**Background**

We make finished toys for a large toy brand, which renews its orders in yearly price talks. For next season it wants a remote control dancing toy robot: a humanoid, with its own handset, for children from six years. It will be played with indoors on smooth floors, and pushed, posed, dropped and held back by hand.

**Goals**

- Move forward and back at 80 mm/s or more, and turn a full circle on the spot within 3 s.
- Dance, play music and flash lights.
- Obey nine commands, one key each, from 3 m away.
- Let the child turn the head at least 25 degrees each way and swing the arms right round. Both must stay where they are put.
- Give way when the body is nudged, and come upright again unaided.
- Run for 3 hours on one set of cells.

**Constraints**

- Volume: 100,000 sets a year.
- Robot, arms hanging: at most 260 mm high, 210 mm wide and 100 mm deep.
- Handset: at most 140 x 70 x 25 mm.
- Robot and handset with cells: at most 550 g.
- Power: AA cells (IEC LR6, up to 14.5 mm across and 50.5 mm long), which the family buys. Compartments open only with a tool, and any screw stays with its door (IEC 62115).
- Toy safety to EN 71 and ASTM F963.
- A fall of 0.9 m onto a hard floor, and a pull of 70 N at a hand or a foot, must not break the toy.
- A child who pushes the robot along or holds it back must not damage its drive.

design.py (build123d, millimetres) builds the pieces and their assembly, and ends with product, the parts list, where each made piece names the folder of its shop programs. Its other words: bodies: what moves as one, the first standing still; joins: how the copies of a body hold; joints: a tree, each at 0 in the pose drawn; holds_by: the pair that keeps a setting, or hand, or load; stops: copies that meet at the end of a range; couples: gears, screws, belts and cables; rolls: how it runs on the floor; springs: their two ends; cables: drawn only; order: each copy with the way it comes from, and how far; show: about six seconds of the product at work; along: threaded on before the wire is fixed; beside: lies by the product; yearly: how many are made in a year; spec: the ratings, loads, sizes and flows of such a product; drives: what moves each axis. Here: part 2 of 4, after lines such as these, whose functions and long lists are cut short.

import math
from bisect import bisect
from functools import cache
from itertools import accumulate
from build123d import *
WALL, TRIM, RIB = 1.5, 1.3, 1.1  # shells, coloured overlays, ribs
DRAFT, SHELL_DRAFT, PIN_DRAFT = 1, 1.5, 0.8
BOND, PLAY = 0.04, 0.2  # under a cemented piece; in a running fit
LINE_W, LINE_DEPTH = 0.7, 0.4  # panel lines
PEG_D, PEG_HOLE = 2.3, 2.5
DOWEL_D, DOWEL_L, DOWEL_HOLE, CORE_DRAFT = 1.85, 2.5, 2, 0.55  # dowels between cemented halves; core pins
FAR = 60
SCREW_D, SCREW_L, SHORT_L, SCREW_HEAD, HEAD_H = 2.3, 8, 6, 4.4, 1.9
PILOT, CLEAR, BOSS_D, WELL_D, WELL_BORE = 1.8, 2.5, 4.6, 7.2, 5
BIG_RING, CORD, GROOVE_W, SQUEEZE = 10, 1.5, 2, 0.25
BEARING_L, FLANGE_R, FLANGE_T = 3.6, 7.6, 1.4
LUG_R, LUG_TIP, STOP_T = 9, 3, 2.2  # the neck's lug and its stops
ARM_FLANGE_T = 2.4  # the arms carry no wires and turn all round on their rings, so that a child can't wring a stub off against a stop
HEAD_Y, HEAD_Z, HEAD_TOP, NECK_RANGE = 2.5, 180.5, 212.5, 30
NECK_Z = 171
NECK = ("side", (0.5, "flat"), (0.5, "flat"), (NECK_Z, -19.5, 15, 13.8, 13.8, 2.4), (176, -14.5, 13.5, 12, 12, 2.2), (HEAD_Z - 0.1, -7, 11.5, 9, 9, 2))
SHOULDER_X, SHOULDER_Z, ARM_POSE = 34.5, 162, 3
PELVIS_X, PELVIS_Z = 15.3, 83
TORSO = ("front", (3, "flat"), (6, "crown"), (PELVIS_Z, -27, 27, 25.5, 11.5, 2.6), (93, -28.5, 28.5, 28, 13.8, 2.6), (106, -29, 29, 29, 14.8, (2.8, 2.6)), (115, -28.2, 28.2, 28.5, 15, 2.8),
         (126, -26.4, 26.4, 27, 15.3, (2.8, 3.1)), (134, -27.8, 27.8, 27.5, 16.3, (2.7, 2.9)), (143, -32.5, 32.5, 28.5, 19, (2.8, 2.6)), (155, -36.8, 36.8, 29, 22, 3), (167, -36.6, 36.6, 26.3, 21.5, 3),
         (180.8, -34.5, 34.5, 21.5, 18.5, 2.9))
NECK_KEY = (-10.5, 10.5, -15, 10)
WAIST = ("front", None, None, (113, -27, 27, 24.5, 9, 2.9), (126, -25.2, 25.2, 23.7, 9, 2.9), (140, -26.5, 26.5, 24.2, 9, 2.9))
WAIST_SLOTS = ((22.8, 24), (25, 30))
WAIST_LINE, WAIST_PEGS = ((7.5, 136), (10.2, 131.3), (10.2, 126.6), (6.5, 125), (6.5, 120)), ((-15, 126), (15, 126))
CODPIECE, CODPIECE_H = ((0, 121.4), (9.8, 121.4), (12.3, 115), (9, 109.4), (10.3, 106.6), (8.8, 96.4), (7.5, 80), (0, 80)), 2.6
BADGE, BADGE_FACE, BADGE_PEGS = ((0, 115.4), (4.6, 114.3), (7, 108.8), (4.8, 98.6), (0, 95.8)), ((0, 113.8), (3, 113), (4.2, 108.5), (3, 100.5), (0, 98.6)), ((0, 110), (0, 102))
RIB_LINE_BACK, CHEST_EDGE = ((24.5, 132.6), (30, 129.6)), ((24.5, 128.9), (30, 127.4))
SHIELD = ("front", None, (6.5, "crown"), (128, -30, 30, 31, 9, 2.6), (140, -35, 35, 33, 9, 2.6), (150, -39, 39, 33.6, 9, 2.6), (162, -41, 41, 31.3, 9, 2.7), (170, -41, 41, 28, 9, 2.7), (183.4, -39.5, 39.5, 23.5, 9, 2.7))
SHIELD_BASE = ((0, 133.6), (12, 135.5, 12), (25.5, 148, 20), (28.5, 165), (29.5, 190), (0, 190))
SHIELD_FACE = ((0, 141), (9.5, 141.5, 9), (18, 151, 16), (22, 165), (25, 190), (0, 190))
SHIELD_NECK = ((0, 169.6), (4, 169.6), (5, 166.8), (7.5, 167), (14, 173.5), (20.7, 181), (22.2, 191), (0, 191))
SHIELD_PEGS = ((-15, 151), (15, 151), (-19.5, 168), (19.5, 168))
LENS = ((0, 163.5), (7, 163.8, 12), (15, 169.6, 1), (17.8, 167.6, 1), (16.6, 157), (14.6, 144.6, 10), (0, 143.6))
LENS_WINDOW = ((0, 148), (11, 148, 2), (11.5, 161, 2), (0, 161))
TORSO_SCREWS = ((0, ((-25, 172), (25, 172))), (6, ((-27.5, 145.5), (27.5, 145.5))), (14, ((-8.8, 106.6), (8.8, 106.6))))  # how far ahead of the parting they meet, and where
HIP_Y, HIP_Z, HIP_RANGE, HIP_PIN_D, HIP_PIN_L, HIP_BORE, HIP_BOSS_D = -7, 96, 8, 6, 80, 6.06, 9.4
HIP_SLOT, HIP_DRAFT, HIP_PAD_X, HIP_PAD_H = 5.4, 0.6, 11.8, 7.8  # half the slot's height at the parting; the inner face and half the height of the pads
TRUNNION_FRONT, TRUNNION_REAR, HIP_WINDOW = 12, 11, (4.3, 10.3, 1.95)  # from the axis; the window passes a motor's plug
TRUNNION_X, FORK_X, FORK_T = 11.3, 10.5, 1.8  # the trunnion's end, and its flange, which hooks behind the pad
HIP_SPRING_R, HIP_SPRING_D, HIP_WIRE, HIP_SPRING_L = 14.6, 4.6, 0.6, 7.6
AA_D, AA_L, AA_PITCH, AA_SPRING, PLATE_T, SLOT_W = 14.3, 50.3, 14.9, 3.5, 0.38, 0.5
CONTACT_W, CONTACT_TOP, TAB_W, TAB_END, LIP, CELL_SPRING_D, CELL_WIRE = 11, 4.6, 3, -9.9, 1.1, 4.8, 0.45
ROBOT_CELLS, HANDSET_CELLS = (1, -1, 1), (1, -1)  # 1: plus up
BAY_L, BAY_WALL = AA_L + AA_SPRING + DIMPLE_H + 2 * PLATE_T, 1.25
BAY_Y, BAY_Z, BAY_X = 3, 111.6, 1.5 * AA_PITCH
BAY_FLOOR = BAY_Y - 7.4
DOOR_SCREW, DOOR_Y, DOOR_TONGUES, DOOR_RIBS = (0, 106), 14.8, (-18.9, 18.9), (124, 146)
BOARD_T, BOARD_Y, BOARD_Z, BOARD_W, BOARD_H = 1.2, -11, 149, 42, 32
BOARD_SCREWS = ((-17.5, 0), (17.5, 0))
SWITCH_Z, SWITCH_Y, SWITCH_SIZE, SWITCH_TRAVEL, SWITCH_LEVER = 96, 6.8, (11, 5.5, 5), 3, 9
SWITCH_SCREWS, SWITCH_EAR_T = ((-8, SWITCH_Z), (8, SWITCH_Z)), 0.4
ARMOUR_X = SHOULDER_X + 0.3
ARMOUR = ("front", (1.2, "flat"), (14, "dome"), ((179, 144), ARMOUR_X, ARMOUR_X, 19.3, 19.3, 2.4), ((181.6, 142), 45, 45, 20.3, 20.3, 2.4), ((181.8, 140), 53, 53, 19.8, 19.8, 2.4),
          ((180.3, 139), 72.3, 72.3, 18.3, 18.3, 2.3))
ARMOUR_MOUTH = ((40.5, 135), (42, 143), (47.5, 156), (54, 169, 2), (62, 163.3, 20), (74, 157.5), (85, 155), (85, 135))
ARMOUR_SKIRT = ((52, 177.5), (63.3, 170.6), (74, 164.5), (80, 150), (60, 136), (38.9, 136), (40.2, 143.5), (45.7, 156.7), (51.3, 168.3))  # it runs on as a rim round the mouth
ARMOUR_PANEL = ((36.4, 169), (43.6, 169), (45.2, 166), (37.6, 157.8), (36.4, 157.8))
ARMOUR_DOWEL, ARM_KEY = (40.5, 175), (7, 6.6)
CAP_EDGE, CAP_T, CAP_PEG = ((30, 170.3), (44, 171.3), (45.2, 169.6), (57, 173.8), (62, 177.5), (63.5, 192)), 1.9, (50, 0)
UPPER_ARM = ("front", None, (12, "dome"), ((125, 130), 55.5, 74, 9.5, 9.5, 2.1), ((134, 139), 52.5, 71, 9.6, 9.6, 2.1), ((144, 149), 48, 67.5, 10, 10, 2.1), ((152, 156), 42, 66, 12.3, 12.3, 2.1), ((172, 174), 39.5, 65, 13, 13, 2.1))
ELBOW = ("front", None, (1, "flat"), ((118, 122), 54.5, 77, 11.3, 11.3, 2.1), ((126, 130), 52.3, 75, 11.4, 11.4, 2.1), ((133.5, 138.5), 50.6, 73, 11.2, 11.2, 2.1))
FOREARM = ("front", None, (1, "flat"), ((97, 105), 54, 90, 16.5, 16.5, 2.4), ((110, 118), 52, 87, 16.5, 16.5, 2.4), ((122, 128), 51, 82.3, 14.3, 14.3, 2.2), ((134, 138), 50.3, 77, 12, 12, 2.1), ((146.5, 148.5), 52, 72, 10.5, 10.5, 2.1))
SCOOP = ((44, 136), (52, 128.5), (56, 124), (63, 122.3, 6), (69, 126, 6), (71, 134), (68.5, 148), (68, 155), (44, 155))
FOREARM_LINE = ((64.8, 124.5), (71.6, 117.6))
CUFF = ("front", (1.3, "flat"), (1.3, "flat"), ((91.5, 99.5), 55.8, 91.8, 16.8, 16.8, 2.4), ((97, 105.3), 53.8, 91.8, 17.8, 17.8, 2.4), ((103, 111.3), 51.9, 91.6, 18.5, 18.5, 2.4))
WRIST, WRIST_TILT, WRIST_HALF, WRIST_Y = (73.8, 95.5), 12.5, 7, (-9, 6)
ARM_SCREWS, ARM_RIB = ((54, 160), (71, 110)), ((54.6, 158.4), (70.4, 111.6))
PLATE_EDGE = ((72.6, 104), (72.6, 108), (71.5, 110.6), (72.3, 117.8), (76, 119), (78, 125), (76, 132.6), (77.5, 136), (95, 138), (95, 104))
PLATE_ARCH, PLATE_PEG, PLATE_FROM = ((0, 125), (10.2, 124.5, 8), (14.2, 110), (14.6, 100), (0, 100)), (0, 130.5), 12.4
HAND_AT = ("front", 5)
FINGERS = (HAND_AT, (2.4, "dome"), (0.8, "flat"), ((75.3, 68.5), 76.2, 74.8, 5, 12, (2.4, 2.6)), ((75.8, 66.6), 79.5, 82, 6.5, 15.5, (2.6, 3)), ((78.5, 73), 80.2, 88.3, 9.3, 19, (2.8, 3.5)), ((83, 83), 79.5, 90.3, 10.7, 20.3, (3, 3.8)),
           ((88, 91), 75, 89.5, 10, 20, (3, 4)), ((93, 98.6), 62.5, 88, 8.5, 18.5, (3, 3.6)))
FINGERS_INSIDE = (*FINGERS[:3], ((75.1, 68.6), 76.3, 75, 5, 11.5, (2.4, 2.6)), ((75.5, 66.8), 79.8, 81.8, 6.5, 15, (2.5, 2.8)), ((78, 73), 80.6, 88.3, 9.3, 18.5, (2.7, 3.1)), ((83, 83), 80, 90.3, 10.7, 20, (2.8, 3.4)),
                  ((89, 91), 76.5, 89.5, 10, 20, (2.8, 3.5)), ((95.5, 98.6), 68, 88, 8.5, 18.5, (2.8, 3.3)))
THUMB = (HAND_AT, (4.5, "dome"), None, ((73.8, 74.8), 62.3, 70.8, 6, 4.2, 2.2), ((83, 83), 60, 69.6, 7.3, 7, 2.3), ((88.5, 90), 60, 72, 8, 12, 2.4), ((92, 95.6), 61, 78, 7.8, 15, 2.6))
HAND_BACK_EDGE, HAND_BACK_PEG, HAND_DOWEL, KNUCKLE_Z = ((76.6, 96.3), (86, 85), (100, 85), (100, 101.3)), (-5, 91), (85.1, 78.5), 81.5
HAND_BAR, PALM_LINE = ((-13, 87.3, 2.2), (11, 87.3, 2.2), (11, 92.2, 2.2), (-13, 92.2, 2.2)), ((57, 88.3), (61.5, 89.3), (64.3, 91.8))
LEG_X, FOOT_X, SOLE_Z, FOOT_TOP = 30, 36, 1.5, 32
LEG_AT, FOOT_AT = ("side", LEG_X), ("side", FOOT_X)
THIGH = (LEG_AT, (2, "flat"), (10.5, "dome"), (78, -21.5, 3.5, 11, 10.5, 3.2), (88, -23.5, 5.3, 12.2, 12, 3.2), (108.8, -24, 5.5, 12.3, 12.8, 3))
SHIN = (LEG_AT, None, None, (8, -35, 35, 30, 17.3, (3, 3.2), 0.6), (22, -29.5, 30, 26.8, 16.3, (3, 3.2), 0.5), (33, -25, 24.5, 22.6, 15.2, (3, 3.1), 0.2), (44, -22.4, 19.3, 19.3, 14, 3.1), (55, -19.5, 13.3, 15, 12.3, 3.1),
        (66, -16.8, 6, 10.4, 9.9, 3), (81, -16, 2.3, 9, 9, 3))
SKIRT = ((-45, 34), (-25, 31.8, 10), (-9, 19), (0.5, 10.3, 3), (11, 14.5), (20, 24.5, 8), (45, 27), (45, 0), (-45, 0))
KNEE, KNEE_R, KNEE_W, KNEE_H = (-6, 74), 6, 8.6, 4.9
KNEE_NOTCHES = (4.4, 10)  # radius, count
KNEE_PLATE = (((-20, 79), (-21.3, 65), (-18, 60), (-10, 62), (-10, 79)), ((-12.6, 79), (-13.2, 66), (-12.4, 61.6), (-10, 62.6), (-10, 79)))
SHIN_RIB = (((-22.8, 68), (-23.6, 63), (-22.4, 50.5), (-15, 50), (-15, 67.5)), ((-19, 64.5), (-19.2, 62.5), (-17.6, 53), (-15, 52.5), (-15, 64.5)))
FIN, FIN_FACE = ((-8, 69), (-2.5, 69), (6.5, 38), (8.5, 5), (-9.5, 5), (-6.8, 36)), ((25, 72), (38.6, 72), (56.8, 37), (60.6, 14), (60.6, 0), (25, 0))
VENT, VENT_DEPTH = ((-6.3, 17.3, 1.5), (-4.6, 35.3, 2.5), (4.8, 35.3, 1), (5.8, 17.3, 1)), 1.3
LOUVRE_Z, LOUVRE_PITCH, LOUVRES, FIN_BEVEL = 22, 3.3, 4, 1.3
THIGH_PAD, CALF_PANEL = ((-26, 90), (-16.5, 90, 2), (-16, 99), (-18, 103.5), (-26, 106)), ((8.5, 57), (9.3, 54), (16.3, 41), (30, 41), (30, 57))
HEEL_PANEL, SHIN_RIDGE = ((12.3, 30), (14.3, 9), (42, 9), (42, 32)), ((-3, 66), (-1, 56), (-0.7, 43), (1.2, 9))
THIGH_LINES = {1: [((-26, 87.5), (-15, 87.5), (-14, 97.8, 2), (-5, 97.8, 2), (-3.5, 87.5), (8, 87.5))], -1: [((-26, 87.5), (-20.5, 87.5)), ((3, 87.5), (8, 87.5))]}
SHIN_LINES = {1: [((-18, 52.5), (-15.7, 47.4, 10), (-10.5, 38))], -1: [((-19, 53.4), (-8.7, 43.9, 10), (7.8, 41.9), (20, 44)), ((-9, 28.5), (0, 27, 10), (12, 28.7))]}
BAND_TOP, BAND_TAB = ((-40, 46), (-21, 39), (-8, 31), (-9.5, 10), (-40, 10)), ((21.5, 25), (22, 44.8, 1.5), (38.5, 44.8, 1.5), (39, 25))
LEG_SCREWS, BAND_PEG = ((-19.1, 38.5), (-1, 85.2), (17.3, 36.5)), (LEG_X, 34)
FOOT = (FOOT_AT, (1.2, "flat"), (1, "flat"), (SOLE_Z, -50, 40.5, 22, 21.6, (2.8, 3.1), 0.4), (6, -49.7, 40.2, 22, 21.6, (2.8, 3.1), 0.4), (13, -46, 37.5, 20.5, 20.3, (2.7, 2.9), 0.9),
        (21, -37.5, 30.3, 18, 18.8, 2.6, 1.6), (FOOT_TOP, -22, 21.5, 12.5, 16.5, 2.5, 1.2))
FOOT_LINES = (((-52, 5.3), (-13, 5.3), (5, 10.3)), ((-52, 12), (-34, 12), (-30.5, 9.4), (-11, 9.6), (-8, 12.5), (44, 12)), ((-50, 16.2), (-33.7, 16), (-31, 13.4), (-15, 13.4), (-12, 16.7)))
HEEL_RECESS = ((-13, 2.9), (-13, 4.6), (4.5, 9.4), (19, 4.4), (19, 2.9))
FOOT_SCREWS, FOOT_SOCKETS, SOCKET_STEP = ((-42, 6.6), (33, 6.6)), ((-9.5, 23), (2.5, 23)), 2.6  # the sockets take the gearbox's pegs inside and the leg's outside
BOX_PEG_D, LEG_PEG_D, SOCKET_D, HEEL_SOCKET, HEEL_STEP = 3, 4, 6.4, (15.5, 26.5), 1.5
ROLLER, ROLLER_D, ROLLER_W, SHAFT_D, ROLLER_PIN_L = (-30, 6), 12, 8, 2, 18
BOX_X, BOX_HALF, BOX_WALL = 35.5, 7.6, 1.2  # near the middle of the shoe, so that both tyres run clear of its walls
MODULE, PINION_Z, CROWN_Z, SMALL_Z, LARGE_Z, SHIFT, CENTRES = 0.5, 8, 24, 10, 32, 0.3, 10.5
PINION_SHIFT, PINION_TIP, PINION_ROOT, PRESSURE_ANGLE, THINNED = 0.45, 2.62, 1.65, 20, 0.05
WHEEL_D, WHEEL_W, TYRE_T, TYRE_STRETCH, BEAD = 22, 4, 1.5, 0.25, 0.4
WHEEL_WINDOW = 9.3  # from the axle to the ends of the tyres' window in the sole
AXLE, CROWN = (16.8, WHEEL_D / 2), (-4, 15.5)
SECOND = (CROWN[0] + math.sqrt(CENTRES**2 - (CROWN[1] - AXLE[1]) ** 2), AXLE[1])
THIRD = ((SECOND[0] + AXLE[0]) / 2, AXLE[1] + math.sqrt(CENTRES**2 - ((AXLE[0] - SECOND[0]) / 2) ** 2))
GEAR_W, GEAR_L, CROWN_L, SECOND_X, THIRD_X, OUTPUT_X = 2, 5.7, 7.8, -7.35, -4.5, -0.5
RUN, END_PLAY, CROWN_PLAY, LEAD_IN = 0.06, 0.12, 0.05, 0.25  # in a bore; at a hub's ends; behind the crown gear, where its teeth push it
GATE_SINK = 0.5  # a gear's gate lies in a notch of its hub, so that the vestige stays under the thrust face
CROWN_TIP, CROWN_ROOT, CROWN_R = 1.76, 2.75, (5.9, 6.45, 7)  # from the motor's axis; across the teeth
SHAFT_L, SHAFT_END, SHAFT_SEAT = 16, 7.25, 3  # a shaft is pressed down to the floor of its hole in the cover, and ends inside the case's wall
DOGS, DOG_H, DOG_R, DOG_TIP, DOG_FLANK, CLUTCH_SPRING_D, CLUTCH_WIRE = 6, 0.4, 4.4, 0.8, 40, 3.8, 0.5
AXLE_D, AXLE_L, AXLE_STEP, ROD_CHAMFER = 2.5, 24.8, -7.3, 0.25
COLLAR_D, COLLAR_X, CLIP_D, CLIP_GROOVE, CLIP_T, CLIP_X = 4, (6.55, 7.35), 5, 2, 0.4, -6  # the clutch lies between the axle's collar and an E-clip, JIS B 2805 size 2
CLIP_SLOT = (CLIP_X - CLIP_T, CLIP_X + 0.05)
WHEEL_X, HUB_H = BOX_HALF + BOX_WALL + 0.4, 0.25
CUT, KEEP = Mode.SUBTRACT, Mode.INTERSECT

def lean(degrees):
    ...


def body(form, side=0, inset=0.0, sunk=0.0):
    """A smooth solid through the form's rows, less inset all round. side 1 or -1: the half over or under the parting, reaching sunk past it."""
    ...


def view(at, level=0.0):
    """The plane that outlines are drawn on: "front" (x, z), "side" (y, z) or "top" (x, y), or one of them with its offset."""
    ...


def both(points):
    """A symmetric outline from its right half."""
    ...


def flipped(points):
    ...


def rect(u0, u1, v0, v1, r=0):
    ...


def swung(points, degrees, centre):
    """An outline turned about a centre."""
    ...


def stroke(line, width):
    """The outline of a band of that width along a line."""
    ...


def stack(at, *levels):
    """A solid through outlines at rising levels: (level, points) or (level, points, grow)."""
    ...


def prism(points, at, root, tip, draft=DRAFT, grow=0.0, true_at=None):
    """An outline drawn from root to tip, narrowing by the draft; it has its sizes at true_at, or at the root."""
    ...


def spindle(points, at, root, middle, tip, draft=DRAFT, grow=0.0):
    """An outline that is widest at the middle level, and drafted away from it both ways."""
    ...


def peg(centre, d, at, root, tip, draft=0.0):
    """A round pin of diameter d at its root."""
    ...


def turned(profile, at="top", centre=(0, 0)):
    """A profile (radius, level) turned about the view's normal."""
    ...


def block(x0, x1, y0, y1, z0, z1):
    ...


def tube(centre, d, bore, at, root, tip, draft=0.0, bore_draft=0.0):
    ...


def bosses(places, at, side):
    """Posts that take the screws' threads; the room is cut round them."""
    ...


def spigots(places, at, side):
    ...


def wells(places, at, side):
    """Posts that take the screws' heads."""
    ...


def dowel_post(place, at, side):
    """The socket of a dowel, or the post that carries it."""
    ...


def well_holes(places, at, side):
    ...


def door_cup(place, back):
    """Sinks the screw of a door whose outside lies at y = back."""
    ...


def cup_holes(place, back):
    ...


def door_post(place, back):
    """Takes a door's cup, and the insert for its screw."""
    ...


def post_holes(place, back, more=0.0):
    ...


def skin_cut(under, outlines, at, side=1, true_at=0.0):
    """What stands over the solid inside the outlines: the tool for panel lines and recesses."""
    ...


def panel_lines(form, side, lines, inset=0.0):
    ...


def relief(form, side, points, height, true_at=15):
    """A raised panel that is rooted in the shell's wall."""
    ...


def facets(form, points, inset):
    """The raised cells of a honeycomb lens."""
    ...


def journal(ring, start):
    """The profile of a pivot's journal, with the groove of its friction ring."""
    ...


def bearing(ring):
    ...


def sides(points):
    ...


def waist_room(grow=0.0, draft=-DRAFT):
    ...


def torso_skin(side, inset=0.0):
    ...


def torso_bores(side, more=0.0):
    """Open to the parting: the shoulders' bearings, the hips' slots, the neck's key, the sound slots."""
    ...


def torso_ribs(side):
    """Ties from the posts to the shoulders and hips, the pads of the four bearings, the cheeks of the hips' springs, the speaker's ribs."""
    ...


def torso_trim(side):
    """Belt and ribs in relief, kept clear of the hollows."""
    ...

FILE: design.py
def door_line():
    x, z0, z1 = BAY_X + 0.9, BAY_Z - 0.85, BAY_Z + BAY_L + BAY_WALL + 0.05
    return both(((0, DOOR_SCREW[1] - 3.6), (3.6, DOOR_SCREW[1] - 3.6, 3), (3.9, z0), (x, z0, 1), (x, z1, 1), (0, z1)))


def bay(cells, y, z, grow=0.0, ends=0.0):
    """The box round the cells, whose axes lie at y, from z up."""
    x, floor = len(cells) * AA_PITCH / 2, y - AA_D / 2 - 0.25
    return prism(rect(-x, x, z + ends, z + BAY_L - ends), "front", grow - floor, -FAR, -0.6, grow, -floor)


def cell_x(cells, k):
    return (k - (len(cells) - 1) / 2) * AA_PITCH


def contacts(cells):
    """(x, end, cells spanned) of the plates that chain the cells; end 1 is the upper one."""
    first = -cells[0] if len(cells) % 2 else 1
    return [(cell_x(cells, 0), first, 1), *((cell_x(cells, k + 0.5), first * (-1) ** (k + 1), 2) for k in range(len(cells) - 1)), (cell_x(cells, len(cells) - 1), first * (-1) ** len(cells), 1)]


def cell_room(cells, y, z):
    """The bay's hollow, with dividers, lipped slots for the plates and holes for the terminals' tabs."""
    floor, lip = y - AA_D / 2 - 0.25, SLOT_W + LIP
    with BuildPart() as part:
        add(bay(cells, y, z, 0, lip))
        add(bay(cells, y, z).cut(block(-FAR, FAR, -FAR, y + CONTACT_TOP, 0, 200)))
        for x, end, span in contacts(cells):
            half, wall = (CONTACT_W + (span - 1) * AA_PITCH) / 2, z + BAY_L * (end > 0)
            slot = lambda play: rect(x - half + 0.048, x + half - 0.048, wall + end * play, wall - end * (PLATE_T + play))
            add(stack("front", (-floor, slot(0.02)), (-y - CONTACT_TOP - 1, slot(0.15))))
            add(prism(rect(x - half + 1.1, x + half - 1.1, wall - end * 0.2, wall - end * (lip + 1)), "front", -floor, -y - CONTACT_TOP - 1, -0.6))
            if span == 1:
                add(block(x - TAB_W / 2 - 0.3, x + TAB_W / 2 + 0.3, floor - 2, floor + 1, wall, wall - end * 1.1))
        for k in range(len(cells) - 1):
            x = cell_x(cells, k + 0.5)
            add(stack("front", (0.1 - floor, rect(x - 1.3, x + 1.3, z + 8, z + BAY_L - 8)), (-floor - 4.8, rect(x - 0.5, x + 0.5, z + 8.3, z + BAY_L - 8.3))), mode=CUT)
    return part.part


def switch_window(more=0.0):
    return prism(rect(-SWITCH_TRAVEL / 2 - 1.6, SWITCH_TRAVEL / 2 + 1.6, SWITCH_Z - 1.6, SWITCH_Z + 1.6), "front", -SWITCH_Y - 4, -FAR, -DRAFT, more)


def door_seat(grow, under):
    return prism(door_line(), "front", 0, -FAR, -DRAFT, grow, -14).cut(body(TORSO, -1, under))


def make_torso_back():
    """Back shell with the cell bay, the posts of the switch and the board, and six screw wells."""
    posts = [post for level, places in TORSO_SCREWS for w in wells(places[:1], ("front", level), -1) for post in (w, w.mirror(Plane.YZ))]
    top, switch_posts = BAY_Z + BAY_L, [peg(p, BOSS_D, "front", -SWITCH_Y, -FAR, -PIN_DRAFT) for p in SWITCH_SCREWS]
    ledge = [door_seat(1.5, 2 * WALL) & block(-FAR, FAR, 7.5, FAR, 0, 200), prism(rect(-BAY_X - 2.5, BAY_X + 2.5, BAY_Z - 1, top + 1), "front", -7, -FAR, -DRAFT)]
    webs = [prism(rect(math.copysign(BAY_X + 0.5, u), u, v - 3, v + 3), "front", 1 - BAY_FLOOR, -FAR, -PIN_DRAFT) for u, v in TORSO_SCREWS[1][1]]
    webs += [prism(rect(u - 2.6, u + 2.6, v, BAY_Z - 0.7), "front", 1 - BAY_FLOOR, -FAR, -PIN_DRAFT) for u, v in TORSO_SCREWS[2][1]]
    inner = [*posts, *webs, *ledge, *torso_ribs(-1), bay(ROBOT_CELLS, BAY_Y, BAY_Z, BAY_WALL), *switch_posts, *door_post(DOOR_SCREW, DOOR_Y)]
    with BuildPart() as part:
        add(torso_skin(-1))
        add(torso_trim(-1))
        add(torso_skin(-1, WALL).cut(*inner), mode=CUT)
        add([s & block(-FAR, FAR, -FAR, 0, 0, 200) for s in (bay(ROBOT_CELLS, BAY_Y, BAY_Z, BAY_WALL), *webs, *posts[2:])])
        add([tube((u, BOARD_Z + v), BOSS_D + 0.2, PILOT, "front", BAY_WALL - BAY_FLOOR, -BOARD_Y, DRAFT) for u, v in BOARD_SCREWS])
        add(torso_bores(-1), mode=CUT)
        add(door_seat(0.15, WALL + 0.05), mode=CUT)
        add(cell_room(ROBOT_CELLS, BAY_Y, BAY_Z), mode=CUT)
        add([block(u - 2.5, u + 2.5, 0, FAR, top - 0.5, top + 3.7) & body(TORSO, -1, WALL + 0.02).cut(body(TORSO, -1, 3.3)) for u in DOOR_TONGUES], mode=CUT)
        add([peg(p, PILOT, "front", -SWITCH_Y, SWITCH_EAR_T - SWITCH_Y - SHORT_L - 0.5, CORE_DRAFT) for p in SWITCH_SCREWS], mode=CUT)
        add([switch_window(), *post_holes(DOOR_SCREW, DOOR_Y)], mode=CUT)
        add([h for level, places in TORSO_SCREWS for h in well_holes(places, ("front", level), -1)], mode=CUT)
        add(panel_lines(TORSO, -1, sides(RIB_LINE_BACK) + sides(CHEST_EDGE)), mode=CUT)
    return part.part


def make_battery_door():
    """Two tongues at the top, a sunk screw at the bottom, and two ribs that hold the cells down."""
    top = BAY_Z + BAY_L + BAY_WALL
    with BuildPart() as part:
        add(body(TORSO, -1))
        add(door_seat(0, WALL), mode=KEEP)
        add([block(u - 2.2, u + 2.2, 0, FAR, top - 3, top + 2) & body(TORSO, -1, WALL + 0.12).cut(body(TORSO, -1, 2.7)) for u in DOOR_TONGUES])
        add([block(u - 2.2, u + 2.2, 0, FAR, top - 3, top + 0.1) & body(TORSO, -1, 1).cut(body(TORSO, -1, 2.2)) for u in DOOR_TONGUES])
        add([prism(rect(-19, 19, z - 0.5, z + 0.5), "front", -BAY_Y - AA_D / 2 - 0.15, -FAR, -0.6) & body(TORSO, -1, 0.7) for z in DOOR_RIBS])
        add(door_cup(DOOR_SCREW, DOOR_Y))
        add(cup_holes(DOOR_SCREW, DOOR_Y), mode=CUT)
    return part.part


@cache
def shield_skin(inset=0.0):
    with BuildPart() as part:
        add(body(SHIELD, 1, inset))
        add(stack("front", (-1, both(SHIELD_BASE), 0.4 - inset), (24, both(SHIELD_BASE), -inset), (35, both(SHIELD_FACE), -1.2 * inset), (40, both(SHIELD_FACE), -3 - inset)), mode=KEEP)
        add(prism(both(SHIELD_NECK), "front", -1, FAR, -DRAFT, inset), mode=CUT)
    return part.part


def make_chest_surround():
    """Shield round the chest lens, on four pegs."""
    with BuildPart() as part:
        add(shield_skin())
        add([shield_skin(WALL), body(TORSO, 1, -BOND)], mode=CUT)
        add([peg(p, PEG_D, "front", 20, FAR).cut(body(TORSO, 1, 1.2)) & body(SHIELD, 1, 0.6) for p in SHIELD_PEGS])
        add(prism(both(LENS_WINDOW), "front", 20, FAR, -DRAFT), mode=CUT)
    return part.part


def make_chest_lens():
    """Honeycomb lens, with a rim that sits in the surround's window."""
    with BuildPart() as part:
        add(body(SHIELD, 1, -TRIM))
        add(prism(both(LENS), "front", 1, FAR, -DRAFT, true_at=32), mode=KEEP)
        add(body(SHIELD, 1, -BOND).cut(prism(both(LENS_WINDOW), "front", 20, FAR, DRAFT, 0.2).cut(prism(both(LENS_WINDOW), "front", 20, FAR, DRAFT, -1), body(SHIELD, 1, 1))), mode=CUT)
        add(facets(SHIELD, both(LENS), -TRIM))
    return part.part


def make_waist_panel():
    """Sunk panel with its joint lines, on two pegs."""
    with BuildPart() as part:
        add(body(WAIST, 1, -TRIM - 0.2))
        add(waist_room(-0.05), mode=KEEP)
        add(body(WAIST, 1, -BOND), mode=CUT)
        add(panel_lines(WAIST, 1, sides(WAIST_LINE), -TRIM - 0.2), mode=CUT)
        add(skin_cut(body(WAIST, 1, 0.25 - TRIM), [q for a, b in WAIST_SLOTS for q in sides(rect(a, b, 124.6, 127.8))], "front"), mode=CUT)
        add([peg(p, PEG_D, "front", 19, FAR) & body(WAIST, 1, -0.6) for p in WAIST_PEGS])
    return part.part


def make_badge():
    """Faceted badge, on two pegs."""
    with BuildPart() as part:
        add(stack("front", (28, both(BADGE), 0.1), (32.6, both(BADGE)), (34.2, both(BADGE_FACE))))
        add(body(TORSO, 1, -CODPIECE_H - BOND), mode=CUT)
        add([peg(p, PEG_D, "front", 29, 32.5) for p in BADGE_PEGS])
    return part.part


def neck_room():
    x0, x1, y0, y1 = NECK_KEY
    mouth = rect(x0 + WALL, x1 - WALL, y0 + WALL, y1 - WALL, 4)
    hollow = stack("top", (NECK_Z - FAR / 2, mouth, 0.5), (NECK_Z + 1.5, mouth), (HEAD_Z - 2, rect(-5, 5, HEAD_Y - 6, HEAD_Y + 5, 4)))
    return hollow.fuse(peg((0, HEAD_Y), 7.4, "top", NECK_Z, HEAD_Z + 8, DRAFT))


def make_neck():
    """Keyed between the torso's halves; its hollow journal carries the head, and its lug ends the head's range."""
    x0, x1, y0, y1 = NECK_KEY
    top, seat, tip = HEAD_Z + BEARING_L + PLAY, NECK_Z - WALL - 0.15, HEAD_Y - LUG_R - LUG_TIP
    with BuildPart() as part:
        add(body(NECK) & spindle(rect(-30, 30, NECK_Z + 0.1, HEAD_Z - PLAY), "side", -20, 0, 20, 0.7))
        add(spindle(rect(y0 + 0.1, y1 - 0.1, seat - 0.5, NECK_Z + 1), "side", x0, 0, x1))
        add(spindle(((y0 - 1.5, seat - 1.6), (BAY_FLOOR - 2, seat - 1.2), (y1 + 1.5, seat - 1.23), (y1 + 1.5, seat - 0.07), (0, seat + 0.1), (y0 - 1.5, seat - 0.17)), "side", x0 - 0.2, 0, x1 + 0.2, 0.6))
        add(turned(((0, HEAD_Z - 1), (bearing(BIG_RING) / 2 - 0.15, HEAD_Z - 1), *journal(BIG_RING, HEAD_Z - PLAY)[1:], (FLANGE_R, top + 0.07), (FLANGE_R, top + FLANGE_T - 0.2), (0, top + FLANGE_T + 0.15)), "top", (0, HEAD_Y)))
        add(prism(both(((0, tip), (LUG_TIP, tip, LUG_TIP - 0.01), (LUG_TIP, HEAD_Y - 5), (0, HEAD_Y - 5))), "top", top, top + FLANGE_T, 0)
            & spindle(rect(tip - 1, HEAD_Y, top + 0.09, top + FLANGE_T - 0.2), "side", -LUG_TIP - 1, 0, LUG_TIP + 1, 0.6))
        add(neck_room(), mode=CUT)
    return part.part


# ---------------------------------------------------------------- arms; the right one's pieces are mirrored, or the left one's turned round
def other(shape):
    """The same piece for the right side."""
    with BuildPart() as part:
        add(shape.mirror(Plane.YZ))
    return part.part


def armour_mouth(side):
    return prism(ARMOUR_MOUTH, "front", -side, side * FAR, DRAFT, true_at=side * 15)


def arm_key(side, grow=0.0, x0=ARMOUR_X - 0.1, x1=ARMOUR_X + 2.2):
    return prism(rect(x0, x1, SHOULDER_Z - ARM_KEY[0] - grow, SHOULDER_Z + ARM_KEY[0] + grow), "front", 0, side * (ARM_KEY[1] + grow))


def armour_bores(side, more=0.0):
    return [armour_mouth(side), arm_key(side, 0.1 + more, ARMOUR_X - 1, ARMOUR_X + 3), peg(CAP_PEG, PEG_HOLE + more, "top", 178, 184)]


def armour_half(side):
    with BuildPart() as part:
        add(body(ARMOUR, side))
        add(relief(ARMOUR, side, ARMOUR_SKIRT, 0.6).cut(cap_room(0.15)))
        add(body(ARMOUR, side, WALL + 0.2).cut(dowel_post(ARMOUR_DOWEL, "front", side)), mode=CUT)
        add(armour_bores(side) + skin_cut(body(ARMOUR, side, LINE_DEPTH), [ARMOUR_PANEL], "front", side), mode=CUT)
        if side < 0:
            add(peg(ARMOUR_DOWEL, DOWEL_D, "front", 0, DOWEL_L))
    return part.part


def make_armour_a():
    """Front of the left shoulder, back of the right."""
    return armour_half(1)


def make_armour_b():
    """Back of the left shoulder, front of the right."""
    return armour_half(-1)


def cap_room(grow=0.0):
    return prism((*CAP_EDGE, (30, 192)), "front", -FAR, FAR, 0, grow)


def make_shoulder_cap():
    """Lies over the armour's seam; the same on both sides."""
    with BuildPart() as part:
        add(body(ARMOUR, 0, -CAP_T))
        add(body(ARMOUR, 0, -CAP_T - 0.6) & prism(rect(46, FAR + 10, -30, 30), "top", 160, 190, 8, true_at=172))
        add(cap_room(), mode=KEEP)
        add([body(ARMOUR, 0, -BOND), block(0, ARMOUR_X + 1.2, -FAR, FAR, 0, 200)], mode=CUT)
        add(peg(CAP_PEG, PEG_D, "top", 179.5, 183))
    return part.part


def wrist(points):
    """An outline laid square to the cuff, from the middle of its end."""
    c, s = math.cos(math.radians(WRIST_TILT)), math.sin(math.radians(WRIST_TILT))
    return tuple((WRIST[0] + u * c - v * s, WRIST[1] + u * s + v * c, *r) for u, v, *r in points)


@cache
def arm_skin(side, inset=0.0):
    """Upper arm, elbow, forearm and cuff in one; the elbow doesn't bend."""
    with BuildPart() as part:
        add(body(FOREARM, side, inset))
        add(prism(SCOOP, "front", -side, side * FAR, -3, inset, side * 12), mode=CUT)
        for form in (ELBOW, UPPER_ARM, CUFF):
            add(body(form, side, inset))
    return part.part


def arm_bores(side, more=0.0):
    reach = -WRIST_Y[side < 0]
    bore = ((0, SHOULDER_X - 7), (1.4 + more, SHOULDER_X - 7), (1.5 + more, ARMOUR_X + 0.6), (2.6 + more, ARMOUR_X + 3.2), (5.5 + more, ARMOUR_X + 5.5), (5.5 + more, 47), (0, 47))
    return [prism(wrist(rect(-WRIST_HALF, WRIST_HALF, -1, 3)), "front", -side, reach + side * (0.1 + more), grow=0.3 + more),
            turned(bore, "side", (0, SHOULDER_Z)), peg(PLATE_PEG, PEG_HOLE + more, "side", 77, 84)]


def arm_stub(side):
    """Half the shoulder's pivot: key for the armour, journal and flange."""
    inner = SHOULDER_X - BEARING_L - PLAY
    with BuildPart() as part:
        add(turned(((0, inner - 0.5), (bearing(BIG_RING) / 2 - 0.15, inner - 0.5), *journal(BIG_RING, inner)[1:-1], (bearing(BIG_RING) / 2 - 0.15, ARMOUR_X + 2.1), (8.6, ARMOUR_X + 2.1), (8.6, 47), (0, 47)), "side", (0, SHOULDER_Z))
            .rotate(Axis((0, 0, SHOULDER_Z), (1, 0, 0)), 90))
        add(peg((0, SHOULDER_Z), 2 * FLANGE_R, "side", inner - ARM_FLANGE_T, inner)
            & prism(rect(inner - ARM_FLANGE_T + 0.01, inner - 0.01, 140, 180), "front", -side, side * 14, 0.6, true_at=0))
        split(bisect_by=view("front"), keep=Keep.TOP if side > 0 else Keep.BOTTOM)
        add(arm_key(side))
    return part.part


def arm_half(side, posts):
    """A shell with half of the shoulder's pivot, and a rib from post to post."""
    rib = prism(stroke(ARM_RIB, 0.95), "front", side * 0.3, side * FAR, -0.6)
    with BuildPart() as part:
        add(arm_skin(side))
        add(arm_stub(side))
        add(arm_skin(side, WALL).cut(*posts, rib), mode=CUT)
        add(arm_bores(side), mode=CUT)
        add(panel_lines(FOREARM, side, [FOREARM_LINE]), mode=CUT)
    return part.part


@cache
def make_left_arm_front():
    with BuildPart() as part:
        add(arm_half(1, bosses(ARM_SCREWS, "front", 1)))
        add(spigots(ARM_SCREWS, "front", 1))
    return part.part


@cache
def make_left_arm_back():
    with BuildPart() as part:
        add(arm_half(-1, wells(ARM_SCREWS, "front", -1)))
        add(well_holes(ARM_SCREWS, "front", -1), mode=CUT)
    return part.part


def make_right_arm_front():
    return other(make_left_arm_front())


def make_right_arm_back():
    return other(make_left_arm_back())


def make_forearm_plate():
    """Arched plate on the outside of the forearm; the same on both sides."""
    with BuildPart() as part:
        add(body(FOREARM, 0, -TRIM))
        add(prism(PLATE_EDGE, "front", -FAR, FAR, 0), mode=KEEP)
        add([body(FOREARM, 0, -BOND), prism(both(PLATE_ARCH), "side", 70, 100, DRAFT, true_at=84), prism(wrist(rect(-40, 40, -10, PLATE_FROM)), "front", -FAR, FAR, 0)], mode=CUT)
        add(peg(PLATE_PEG, PEG_D, "side", 79.7, 90) & body(FOREARM, 0, -0.6))
    return part.part


def wrist_stub(side, inset=0.0):
    """The flanged key that the cuff shuts in."""
    reach = (-WRIST_Y[side < 0] - HAND_AT[1]) - side * inset
    stub = prism(wrist(rect(-WRIST_HALF, WRIST_HALF, -3.7, 3.2 + 2 * inset)), HAND_AT, 0, reach, grow=-inset)
    return [stub] if inset else [stub, prism(wrist(rect(-WRIST_HALF - 2, WRIST_HALF + 2, 1.95, 3.4)), HAND_AT, 0, reach + side * 1.5, PIN_DRAFT)]


@cache
def hand_skin(side, inset=0.0):
    with BuildPart() as part:
        add([body(FINGERS_INSIDE if inset else FINGERS, side, inset), body(THUMB, side, inset)])
        add(prism(wrist(rect(-30, 30, -0.25, 9)), HAND_AT, -side, side * FAR, -DRAFT, inset), mode=CUT)
        add(wrist_stub(side, inset))
    return part.part


def hand_half(side):
    """Half of the curled fingers and the thumb."""
    with BuildPart() as part:
        add(hand_skin(side))
        add(hand_skin(side, WALL).cut(dowel_post(HAND_DOWEL, HAND_AT, side)), mode=CUT)
        add(panel_lines(FINGERS, side, [((78, KNUCKLE_Z), (95, KNUCKLE_Z))]) + panel_lines(THUMB, side, [((57, KNUCKLE_Z + 1), (73, KNUCKLE_Z + 1)), PALM_LINE]), mode=CUT)
        add(peg(HAND_BACK_PEG, PEG_HOLE, "side", 86, 93), mode=CUT)
        if side < 0:
            add(peg(HAND_DOWEL, DOWEL_D, HAND_AT, 0, DOWEL_L))
    return part.part


@cache
def make_left_hand_front():
    return hand_half(1)


@cache
def make_left_hand_rear():
    return hand_half(-1)


def make_right_hand_front():
    return other(make_left_hand_front())


def make_right_hand_rear():
    return other(make_left_hand_rear())


@cache
def make_left_hand_back():
    """Plate with a raised bar, on one peg."""
    with BuildPart() as part:
        add(body(FINGERS, 0, -TRIM))
        add(body(FINGERS, 0, -TRIM - 0.5) & prism(HAND_BAR, "side", 80, 100, true_at=90))
        add(prism(HAND_BACK_EDGE, "front", -FAR, FAR, 0), mode=KEEP)
        add([body(FINGERS, 0, -BOND), prism(wrist(rect(-30, 30, -0.7, 9)), "front", -FAR, FAR, 0)], mode=CUT)
        add(peg(HAND_BACK_PEG, PEG_D, "side", 87, 95) & body(FINGERS, 0, -0.6))
    return part.part

def make_right_hand_back():
    return other(make_left_hand_back())


# ---------------------------------------------------------------- legs and feet; side 1 is the outer half
def skirt_line(side):
    return prism(SKIRT, LEG_AT, -side, side * FAR, DRAFT, true_at=side * 10)


def facet(outlines, side, ridge, foot, inset):
    """A chamfered plate on the front of the leg; its hollow ends at the chamfer."""
    levels = [(0, outlines[0], -inset), (side * (ridge - inset / 2), outlines[0], -inset - 0.3), (side * foot, outlines[1])]
    return stack(LEG_AT, *levels[: 2 if inset else 3])


@cache
def leg_skin(side, inset=0.0):
    """Thigh, knee plate, shin guard, flared shin and, outside, the louvred fin; the knee doesn't bend."""
    with BuildPart() as part:
        add(body(SHIN, side, inset))
        add(body(THIGH, side, inset))
        add(facet(KNEE_PLATE, side, 6, 10.6, inset))
        if not inset:
            add(facet(SHIN_RIB, side, 3, 6, 0))
        if side > 0:
            fin = prism(FIN, LEG_AT, 0, FAR / 2 + 2, 2, -inset, 22) & prism(FIN_FACE, "front", -FAR, FAR, 0, -1.7 * inset)
            add(fin if inset else fin.cut(fin_bevel()))
        add(peg(KNEE, 2 * (KNEE_R + 0.3 + inset), LEG_AT, side * (KNEE_W - inset), side * 20, -3), mode=CUT)
        if not inset:
            add(peg(KNEE, 2 * KNEE_R + 0.2, LEG_AT, side * 7.2, side * KNEE_W, 3))
    return part.part


def leg_bores(side, more=0.0):
    return [skirt_line(side), peg(BAND_PEG, PEG_HOLE + more, "front", 21, 27)]


def box_face(side):
    """Where the gearbox lies against the foot's sockets, from the foot's parting."""
    return BOX_X - FOOT_X + side * (BOX_HALF + BOX_WALL + 0.1)


def peg_seats(side):
    """The place and the floor of each socket that takes a peg of the leg."""
    return [(p, box_face(side) + side * step) for p, step in (*((p, SOCKET_STEP) for p in FOOT_SOCKETS), (HEEL_SOCKET, HEEL_STEP))]


def leg_half(side, posts):
    """Three pegs reach into the foot's sockets; a blind socket takes the knee cap."""
    pegs = [peg(p, LEG_PEG_D, FOOT_AT, floor + side * 0.4, side * 30, -PIN_DRAFT) & leg_skin(side, 0.6) for p, floor in peg_seats(side)]
    with BuildPart() as part:
        add(leg_skin(side))
        add([relief(SHIN, side, panel, 1.2, 5) for panel in (CALF_PANEL, HEEL_PANEL)])
        if side < 0:
            add(relief(SHIN, side, stroke(SHIN_RIDGE, 1.4), 0.3))
        add(leg_skin(side, WALL).cut(*posts, peg(KNEE, WELL_D, LEG_AT, side * 4.5, side * FAR, -PIN_DRAFT)), mode=CUT)
        add([*leg_bores(side), peg(KNEE, WELL_BORE + 0.1, LEG_AT, side * 5.8, side * FAR)], mode=CUT)
        add(pegs)
    return part.part


def about_hip(points):
    return tuple((HIP_Y + u, HIP_Z + v, *r) for u, v, *r in points)


def trunnion():
    """Its four faces are those of the pelvis's slot, swung back by the hip's range; its round ends locate the leg fore and aft."""
    half = lambda u: HIP_SLOT - abs(HIP_Y + u) * lean(HIP_DRAFT)
    face = lambda u, k: swung(about_hip(((u, k * half(u)),)), -math.copysign(HIP_RANGE, u * k), (HIP_Y, HIP_Z))
    apex = lambda k: about_hip(((0, k * half(0) / math.cos(math.radians(HIP_RANGE)), 14),))
    diamond = (*face(-14, 1), *apex(1), *face(14, 1), *face(14, -1), *apex(-1), *face(-14, -1))
    ends = peg((HIP_Y + (TRUNNION_REAR - TRUNNION_FRONT) / 2, HIP_Z), TRUNNION_FRONT + TRUNNION_REAR, "side", PELVIS_X + 1, FORK_X, HIP_DRAFT)
    return prism(diamond, "side", PELVIS_X + 1, TRUNNION_X, HIP_DRAFT, true_at=PELVIS_X) & ends


def hip_neck(outer, half):
    """Ahead of the hip's axis, what lies outside the flange as far as outer."""
    return prism(rect(FORK_X + FORK_T / 2 + 0.15, outer, HIP_Z - half, HIP_Z + half), "front", -HIP_Y, FAR, -HIP_DRAFT)


def hip_pad(inset=0.0):
    return prism(about_hip(rect(-TRUNNION_FRONT - 0.3, TRUNNION_REAR + 0.3, -HIP_PAD_H, HIP_PAD_H, 4)), "side", LEG_X - 4, PELVIS_X + 0.25 + inset, DRAFT, -inset, PELVIS_X)


def hip_fork():
    """The flange that hooks behind the pelvis's pad, with two prongs for the ends of the spring."""
    root, tip, gap = -TRUNNION_FRONT, -HIP_SPRING_R - HIP_SPRING_D / 2, HIP_SPRING_L / 2
    prong = ((root, gap + 2.5), (tip - 0.6, gap + 1.2), (tip - 0.6, gap + 0.4), (tip - 0.1, gap), (root, gap))
    points = ((0, 4.5), (-8, 4.5), *prong, *((u, -v) for u, v in prong[::-1]), (-8, 0.4 - HIP_PAD_H), (0, 0.4 - HIP_PAD_H))
    return prism(about_hip(points), "side", FORK_X + FORK_T / 2 + 0.15, FORK_X - FORK_T / 2, HIP_DRAFT, true_at=FORK_X)


def hip_holes(more=0.0):
    """The pin's bore and the cable's window ahead of it; behind it the trunnion is cored out."""
    (near, far, half), tip = HIP_WINDOW, FORK_X - FORK_T / 2
    window = lambda u0, u1, start: prism(about_hip(rect(u0, u1, -half, half, 0.4)), "side", start, LEG_X - 6, -HIP_DRAFT, more)
    return [peg((HIP_Y, HIP_Z), HIP_BORE + 2 * more, "side", tip, LEG_X - 6, -CORE_DRAFT), window(-far, -near, tip), window(HIP_BOSS_D / 2 + 0.4, TRUNNION_REAR - WALL, TRUNNION_X)]


def hip_mouth(more=0.0):
    """The lead-in of the pin's bore."""
    tip = FORK_X - FORK_T / 2
    return peg((HIP_Y, HIP_Z), HIP_BORE + 0.9 + 2 * more, "side", tip, tip + 0.46, 45)


def hip_pockets(more=0.0):
    """They core out the pad on either side of the pin's boss."""
    return (hip_pad(WALL - more).cut(prism(about_hip(rect(-HIP_BOSS_D / 2, HIP_BOSS_D / 2, -FAR, FAR)), "side", 0, LEG_X, DRAFT, -more, PELVIS_X))).solids()


def vent(more=0.0):
    """The framed recess in the fin."""
    return prism(VENT, LEG_AT, 20, FAR, -2, more, 27).cut(prism(FIN_FACE, "front", -FAR, FAR, 0, -VENT_DEPTH - more))


def louvre(z):
    """A slat that slopes from the floor of the vent out to its lower edge."""
    (x0, z0), (x1, z1) = FIN_FACE[2:4]
    x = lambda at, depth: x0 + (x1 - x0) * (at - z0) / (z1 - z0) - depth
    return prism(((x(z, 0.15), z), (x(z + 0.4, 0.15), z + 0.4), (x(z + LOUVRE_PITCH, VENT_DEPTH + 0.1), z + LOUVRE_PITCH - 0.3), (x(z, VENT_DEPTH + 0.3), z - 0.15)), "front", -10, 10, 0)


def fin_bevel():
    """Breaks the fin's front edge."""
    (top, bend, foot), b = FIN_FACE[1:4], FIN_BEVEL
    corner = lambda x, y: ((x - b - 1, y - 1), (x + 1, y + b + 1), (x + 1, y - 1))
    return stack("top", *((z, corner(x, y)) for (x, z), y in zip((top, bend, foot), (-8.5, -6.7, -8.4))))


@cache
def make_left_leg_outer():
    """With the louvred vent, the screws' posts, and the boss that carries the end of the hip pin."""
    hip, mouth, floor = (HIP_Y, HIP_Z), 4, HIP_PIN_L / 2 + 0.3 - LEG_X
    with BuildPart() as part:
        add(leg_half(1, bosses(LEG_SCREWS, LEG_AT, 1) + [peg(hip, HIP_BOSS_D, LEG_AT, mouth, FAR, -PIN_DRAFT)]))
        add(turned(((0, mouth), (HIP_BORE / 2 + 0.55, mouth), (HIP_BORE / 2 + 0.06, mouth + 0.5), (HIP_BORE / 2, floor), (0, floor)), LEG_AT, hip), mode=CUT)
        add(spigots(LEG_SCREWS, LEG_AT, 1))
        add(relief(THIGH, 1, THIGH_PAD, 0.5, 5))
        add(panel_lines(THIGH, 1, THIGH_LINES[1]), mode=CUT)
        add(panel_lines(SHIN, 1, SHIN_LINES[1]), mode=CUT)
        add(vent().cut(*(louvre(LOUVRE_Z + k * LOUVRE_PITCH) for k in range(LOUVRES))), mode=CUT)
    return part.part


@cache
def make_left_leg_inner():
    """With the screws' wells, and the hip's pad, trunnion and fork."""
    hip, tip, neck = (HIP_Y, HIP_Z), FORK_X - FORK_T / 2, hip_neck(PELVIS_X + 0.25, 2 * HIP_PAD_H)
    with BuildPart() as part:
        add(leg_half(-1, wells(LEG_SCREWS, LEG_AT, -1)))
        add([hip_pad().cut(body(THIGH, -1, 0.7), neck), hip_fork().cut(neck), trunnion(), peg(hip, HIP_BOSS_D, "side", HIP_PAD_X, tip, DRAFT)])
        add([*hip_pockets(), *hip_holes(), hip_mouth(), *well_holes(LEG_SCREWS, LEG_AT, -1)], mode=CUT)
        add(panel_lines(THIGH, -1, THIGH_LINES[-1]) + panel_lines(SHIN, -1, SHIN_LINES[-1]), mode=CUT)
    return part.part


def make_right_leg_outer():
    return other(make_left_leg_outer())


def make_right_leg_inner():
    return other(make_left_leg_inner())


def make_knee_cap():
    """Notched button with a hollow plug."""
    with BuildPart() as part:
        add(turned(((0, KNEE_H), (2, KNEE_H), (2.3, KNEE_H - 0.4), (4.6, KNEE_H - 0.6), (KNEE_R - 0.03, 1.6), (KNEE_R, 0), (2.47, 0), (2.47, -2.1), (2.35, -2.6), (1.4, -2.6), (1.3, KNEE_H - 1.6), (0, KNEE_H - 1.6))))
        with PolarLocations(*KNEE_NOTCHES):
            with Locations((0, 0, KNEE_H - 1.1)):
                Cylinder(0.6, 2, align=(Align.CENTER, Align.CENTER, Align.MIN), mode=CUT)
    return part.part


def band_room():
    """The band's upper edge falls toward the inner side."""
    return stack("side", *((x, tuple((y, z + rise) for y, z in BAND_TOP)) for x, rise in ((5, -4.5), (65, 2.5))))


@cache
def make_left_band():
    """Instep band with its raised tab, on one peg."""
    with BuildPart() as part:
        add(body(SHIN, 0, -TRIM) & band_room())
        add(body(SHIN, 0, -TRIM - 0.6) & prism(BAND_TAB, "front", 15, FAR, DRAFT, true_at=24))
        add([body(SHIN, 0, -BOND), prism(SKIRT, "side", 0, FAR + 10, 0)], mode=CUT)
        add(peg(BAND_PEG, PEG_D, "front", 22.6, 25.4))
    return part.part


def make_right_band():
    return other(make_left_band())


def foot_windows(side, more=0.0):
    """Open to the parting: for the gearbox and its wheels in the sole and the top, and for the roller."""
    wheels, tower = (BOX_X - FOOT_X + side * (BOX_HALF + BOX_WALL + w) for w in (WHEEL_W + 1.2, 0.4))
    return [prism(rect(AXLE[0] - WHEEL_WINDOW, AXLE[0] + WHEEL_WINDOW, 0, SOLE_Z + 2.6), FOOT_AT, -side, wheels + side * more, grow=more), prism(rect(-8.5, AXLE[0] + WHEEL_WINDOW, 0, SOLE_Z + 2.6), FOOT_AT, -side, tower + side * more, grow=more),
            prism(rect(-16, 21.5, FOOT_TOP - 5, FOOT_TOP + 1), FOOT_AT, -side, tower + side * more, grow=more),
            prism(rect(ROLLER[0] - 6.2, ROLLER[0] + 6.2, 0, SOLE_Z + 2.6), FOOT_AT, -side, side * (ROLLER_W / 2 + 0.6 + more), grow=more)]


def foot_half(side, posts):
    """Half of the shoe; it holds the gearbox by two pegs, and the roller's shaft."""
    face = box_face(side)
    sockets = [peg(p, SOCKET_D, FOOT_AT, face + side * 0.45 * (p == HEEL_SOCKET), side * FAR, -PIN_DRAFT) for p, _ in peg_seats(side)]
    y, z = ROLLER
    cheek = prism(((y - 2.3, 0), (y + 2.3, 0), (y + 2.2, z + 2.2, 2), (y - 2.2, z + 2.2, 2)), FOOT_AT, side * (ROLLER_W / 2 + 0.7), side * FAR, -PIN_DRAFT)
    with BuildPart() as part:
        add(body(FOOT, side))
        add(body(FOOT, side, WALL).cut(*posts, *sockets, cheek), mode=CUT)
        add(foot_windows(side), mode=CUT)
        add([peg(p, BOX_PEG_D + PLAY, FOOT_AT, face - side, face + side * SOCKET_STEP) for p in FOOT_SOCKETS], mode=CUT)
        add([peg(p, LEG_PEG_D + PLAY, FOOT_AT, floor, side * FAR, -PIN_DRAFT) for p, floor in peg_seats(side)], mode=CUT)
        add(peg(ROLLER, SHAFT_D + 0.19, FOOT_AT, 0, side * (ROLLER_PIN_L / 2 + PLAY), CORE_DRAFT), mode=CUT)
        add(panel_lines(FOOT, side, FOOT_LINES) + skin_cut(body(FOOT, side, 0.5), [HEEL_RECESS], FOOT_AT, side), mode=CUT)
    return part.part


@cache
def make_left_foot_outer():
    with BuildPart() as part:
        add(foot_half(1, bosses(FOOT_SCREWS, FOOT_AT, 1)))
        add(spigots(FOOT_SCREWS, FOOT_AT, 1))
    return part.part


@cache
def make_left_foot_inner():
    with BuildPart() as part:
        add(foot_half(-1, wells(FOOT_SCREWS, FOOT_AT, -1)))
        add(well_holes(FOOT_SCREWS, FOOT_AT, -1), mode=CUT)
    return part.part


def make_right_foot_outer():
    return other(make_left_foot_outer())


def make_right_foot_inner():
    return other(make_left_foot_inner())


# ---------------------------------------------------------------- foot drive
def base_radius(count):
    return MODULE * count / 2 * math.cos(math.radians(PRESSURE_ANGLE))


def half_tooth(count, shift, r):
    """Half the angle that an involute tooth takes at radius r, in radians."""
    angle, involute = math.radians(PRESSURE_ANGLE), lambda a: math.tan(a) - a
    return (math.pi / 2 + 2 * shift * math.tan(angle) - THINNED / MODULE) / count + involute(angle) - involute(math.acos(min(base_radius(count) / r, 1)))


def teeth(count, shift, tip, root):
    """An involute wheel with a tooth on the x axis."""
    base, half = base_radius(count), lambda r: half_tooth(count, shift, r)
    low, edges = max(base, root), []
    for k in range(count):
        at = lambda r, s, k=k: Vector(r, 0).rotate(Axis.Z, math.degrees(2 * math.pi * k / count + s * half(r)))
        flank = lambda s: [Edge.make_three_point_arc(at(low, s), at((low + tip) / 2, s), at(tip, s))] + ([Edge.make_line(at(root, s), at(low, s))] if root < low else [])
        edges += [*flank(-1), Edge.make_line(at(tip, -1), at(tip, 1)), *flank(1), Edge.make_line(at(root, 1), at(root, -1, k + 1))]
    return Face(Wire(edges))


def small_teeth(z0, z1):
    return Solid.extrude(teeth(SMALL_Z, SHIFT, 3.1, 2.05).moved(Pos(0, 0, z0)), (0, 0, z1 - z0))


def large_teeth(z0):
    return Solid.extrude(teeth(LARGE_Z, -SHIFT, 8.35, 7.25).moved(Pos(0, 0, z0)), (0, 0, GEAR_W))


def make_pinion():
    with BuildPart() as part:
        extrude(teeth(PINION_Z, PINION_SHIFT, PINION_TIP, PINION_ROOT), 4.5, dir=(0, 0, 1))
        add(turned(((0, 0), (0.97, 0), (0.97, 4.3), (1.1, 4.5), (0, 4.5))), mode=CUT)  # 0.06 tight on the motor's knurled shaft
    return part.part


def crown_flanks(radius):
    """A face tooth's section at that radius: the rack on which the pinion rolls there, relieved at its root."""
    rolling = radius * PINION_Z / CROWN_Z
    slope = math.tan(math.acos(base_radius(PINION_Z) / rolling))
    half = rolling * (math.pi / PINION_Z - half_tooth(PINION_Z, PINION_SHIFT, rolling)) - THINNED / 2
    levels = ((CROWN_ROOT + 0.1, PINION_TIP - 0.1), (PINION_TIP - 0.1, PINION_TIP - 0.1), (CROWN_TIP, CROWN_TIP))
    flank = [(half + (depth - rolling) * slope + (level - depth) * lean(6), -SECOND_X - level) for level, depth in levels]
    return (*flank, *flipped(flank[::-1]))


def gate_notch(end, way):
    """A quarter of a hub's end, sunk for the gate."""
    return prism(((0, 0), (3, -3), (3, 3)), "top", end - way * GATE_SINK, end + way, -DRAFT)


def make_crown_gear():
    """24 face teeth for the motor's pinion, and the 10 teeth of the first spur stage."""
    back, face, rim = -SECOND_X - CROWN_ROOT - 1.1, -SECOND_X - CROWN_ROOT, CROWN_R[-1] + 0.1
    with BuildPart() as part:
        add(turned(((0, back), (rim, back), (rim, face), (2.1, face), (2, CROWN_L), (0, CROWN_L))))
        add(small_teeth(0, back))
        with PolarLocations(0, CROWN_Z):
            add(stack("side", *((r, crown_flanks(r)) for r in CROWN_R)))
        add(peg((0, 0), SHAFT_D + RUN, "top", 0, CROWN_L), mode=CUT)
        add(gate_notch(CROWN_L, 1), mode=CUT)
    return part.part


def make_compound_gear():
    """32 and 10 teeth; it runs loose on its shaft."""
    with BuildPart() as part:
        add([peg((0, 0), 3.9, "top", 0, 0.5), large_teeth(0.5), small_teeth(0.5 + GEAR_W, GEAR_L)])
        add(tube((0, 0), 12.4, 6.6, "top", 0.5, 1.2, 5, -5), mode=CUT)
        add(peg((0, 0), SHAFT_D + RUN, "top", 0, GEAR_L), mode=CUT)
        add(gate_notch(0, -1), mode=CUT)
    return part.part


def dog_tooth(z, way, grow=0.0):
    """A tooth of the slipping clutch: at its top the spring gives 12.2 N, so that with the gear's own sliding it lets go at 45 mN m greased and 63 dry; the tyres slip at 13."""
    h, tip = DOG_H + grow, DOG_TIP / 2 + grow / 2
    root = tip + (h + 0.1) / lean(DOG_FLANK)
    return prism(((-root, z - way * 0.1), (root, z - way * 0.1), (tip, z + way * h), (-tip, z + way * h)), "side", 2.4 - grow, DOG_R - 0.3 + grow, 0)


def make_output_gear():
    """32 teeth; loose on the axle, and pressed against the clutch dog by the spring."""
    with BuildPart() as part:
        add(large_teeth(0))
        with PolarLocations(0, DOGS):
            add(dog_tooth(GEAR_W, -1, 0.03), mode=CUT)
        add(peg((0, 0), AXLE_D + RUN, "top", 0, GEAR_W), mode=CUT)
    return part.part


def make_clutch_dog():
    """Nylon, to slip on the acetal gear; pressed on the axle's knurl, up to its collar."""
    top, bore = COLLAR_X[0] - OUTPUT_X - GEAR_W, AXLE_D / 2 - 0.01
    with BuildPart() as part:
        add(turned(((bore, 0), (DOG_R, 0), (DOG_R, 1.3), (2.45, 1.3), (2.35, top), (bore + LEAD_IN, top), (bore, top - LEAD_IN))))
        with PolarLocations(0, DOGS):
            add(dog_tooth(0, -1))
    return part.part


def coil(d, wire, length):
    with BuildPart() as part:
        add(tube((0, 0), d, d - 2 * wire, "top", 0, length))
    return part.part


def make_clutch_spring():
    return coil(CLUTCH_SPRING_D, CLUTCH_WIRE, OUTPUT_X - CLIP_X)


def make_hip_spring():
    return coil(HIP_SPRING_D, HIP_WIRE, HIP_SPRING_L)


def rod_line(length, *middle):
    """The profile of a rod with chamfered ends."""
    r, half, c = SHAFT_D / 2, length / 2, ROD_CHAMFER
    return ((0, -half), (r - c, -half), (r, c - half), *middle, (r, half - c), (r - c, half), (0, half))


def axle_line():
    (x0, x1), r, body_r = COLLAR_X, SHAFT_D / 2, AXLE_D / 2
    return rod_line(AXLE_L, (r, AXLE_STEP), (body_r, AXLE_STEP + 0.4), (body_r, x0), (COLLAR_D / 2, x0), (COLLAR_D / 2, x1), (r, x1))


def make_axle():
    """Its ends are thinner than its middle, so that dog and gear pass the wheels' knurls freely; it turns at 92 rpm in the box's greased holes."""
    with BuildPart() as part:
        add(turned(axle_line()))
        add(tube((0, 0), COLLAR_D, CLIP_GROOVE, "top", *CLIP_SLOT), mode=CUT)
    return part.part


def make_shaft():
    """Knurled where it is pressed into the cover; the three shafts locate the case."""
    with BuildPart() as part:
        add(turned(rod_line(SHAFT_L)))
    return part.part


def bead(r):
    return ((r, WHEEL_W / 2 - 2 * BEAD), (r + BEAD, WHEEL_W / 2), (r, WHEEL_W / 2 + 2 * BEAD))


def make_wheel():
    """Pressed on the axle's knurl, down to the floor of its bore; its hub takes the axle's end thrust, and a bead on its rim keeps the tyre on."""
    r, floor = WHEEL_D / 2 - TYRE_T, AXLE_L / 2 - WHEEL_X
    with BuildPart() as part:
        add(turned(((1.2, -HUB_H), (2.2, -HUB_H), (2.25, 1.3), (r - 1.2, 1.3), (r - 1.15, 0), (r - 0.3, 0), (r, 0.3), *bead(r), (r, WHEEL_W), (r - 1.15, WHEEL_W), (r - 1.2, 2.6), (2.25, 2.6), (2.2, WHEEL_W + 0.1),
                    (0, WHEEL_W + 0.1), (0, floor), (0.97, floor), (0.97, 0))))
    return part.part


def make_tyre():
    """Stretched 2.7 % over the wheel."""
    r, bore = WHEEL_D / 2, WHEEL_D / 2 - TYRE_T - TYRE_STRETCH
    with BuildPart() as part:
        add(turned(((bore, 0), (r, 0, 0.5), (r, WHEEL_W, 0.5), (bore, WHEEL_W), *bead(bore)[::-1])))
    return part.part


def make_roller():
    """Runs loose under the toe."""
    r, w = ROLLER_D / 2, ROLLER_W / 2
    half = ((1.1, w + 0.4), (2.1, w + 0.4), (2.2, 0.8), (r - 1.35, 0.8), (r - 1.25, w), (r - 0.1, w, 0.4))
    with BuildPart() as part:
        add(turned((*half, (r, 0), *((p[0], -p[1], *p[2:]) for p in half[::-1]))))
    return part.part


def thrust_faces(side):
    """Where the boss round each shaft ends."""
    hubs = {CROWN: (SECOND_X, CROWN_L, CROWN_PLAY), SECOND: (SECOND_X, GEAR_L, END_PLAY), THIRD: (THIRD_X, GEAR_L, END_PLAY)}
    return {p: x + length + END_PLAY if side > 0 else x - play for p, (x, length, play) in hubs.items()}
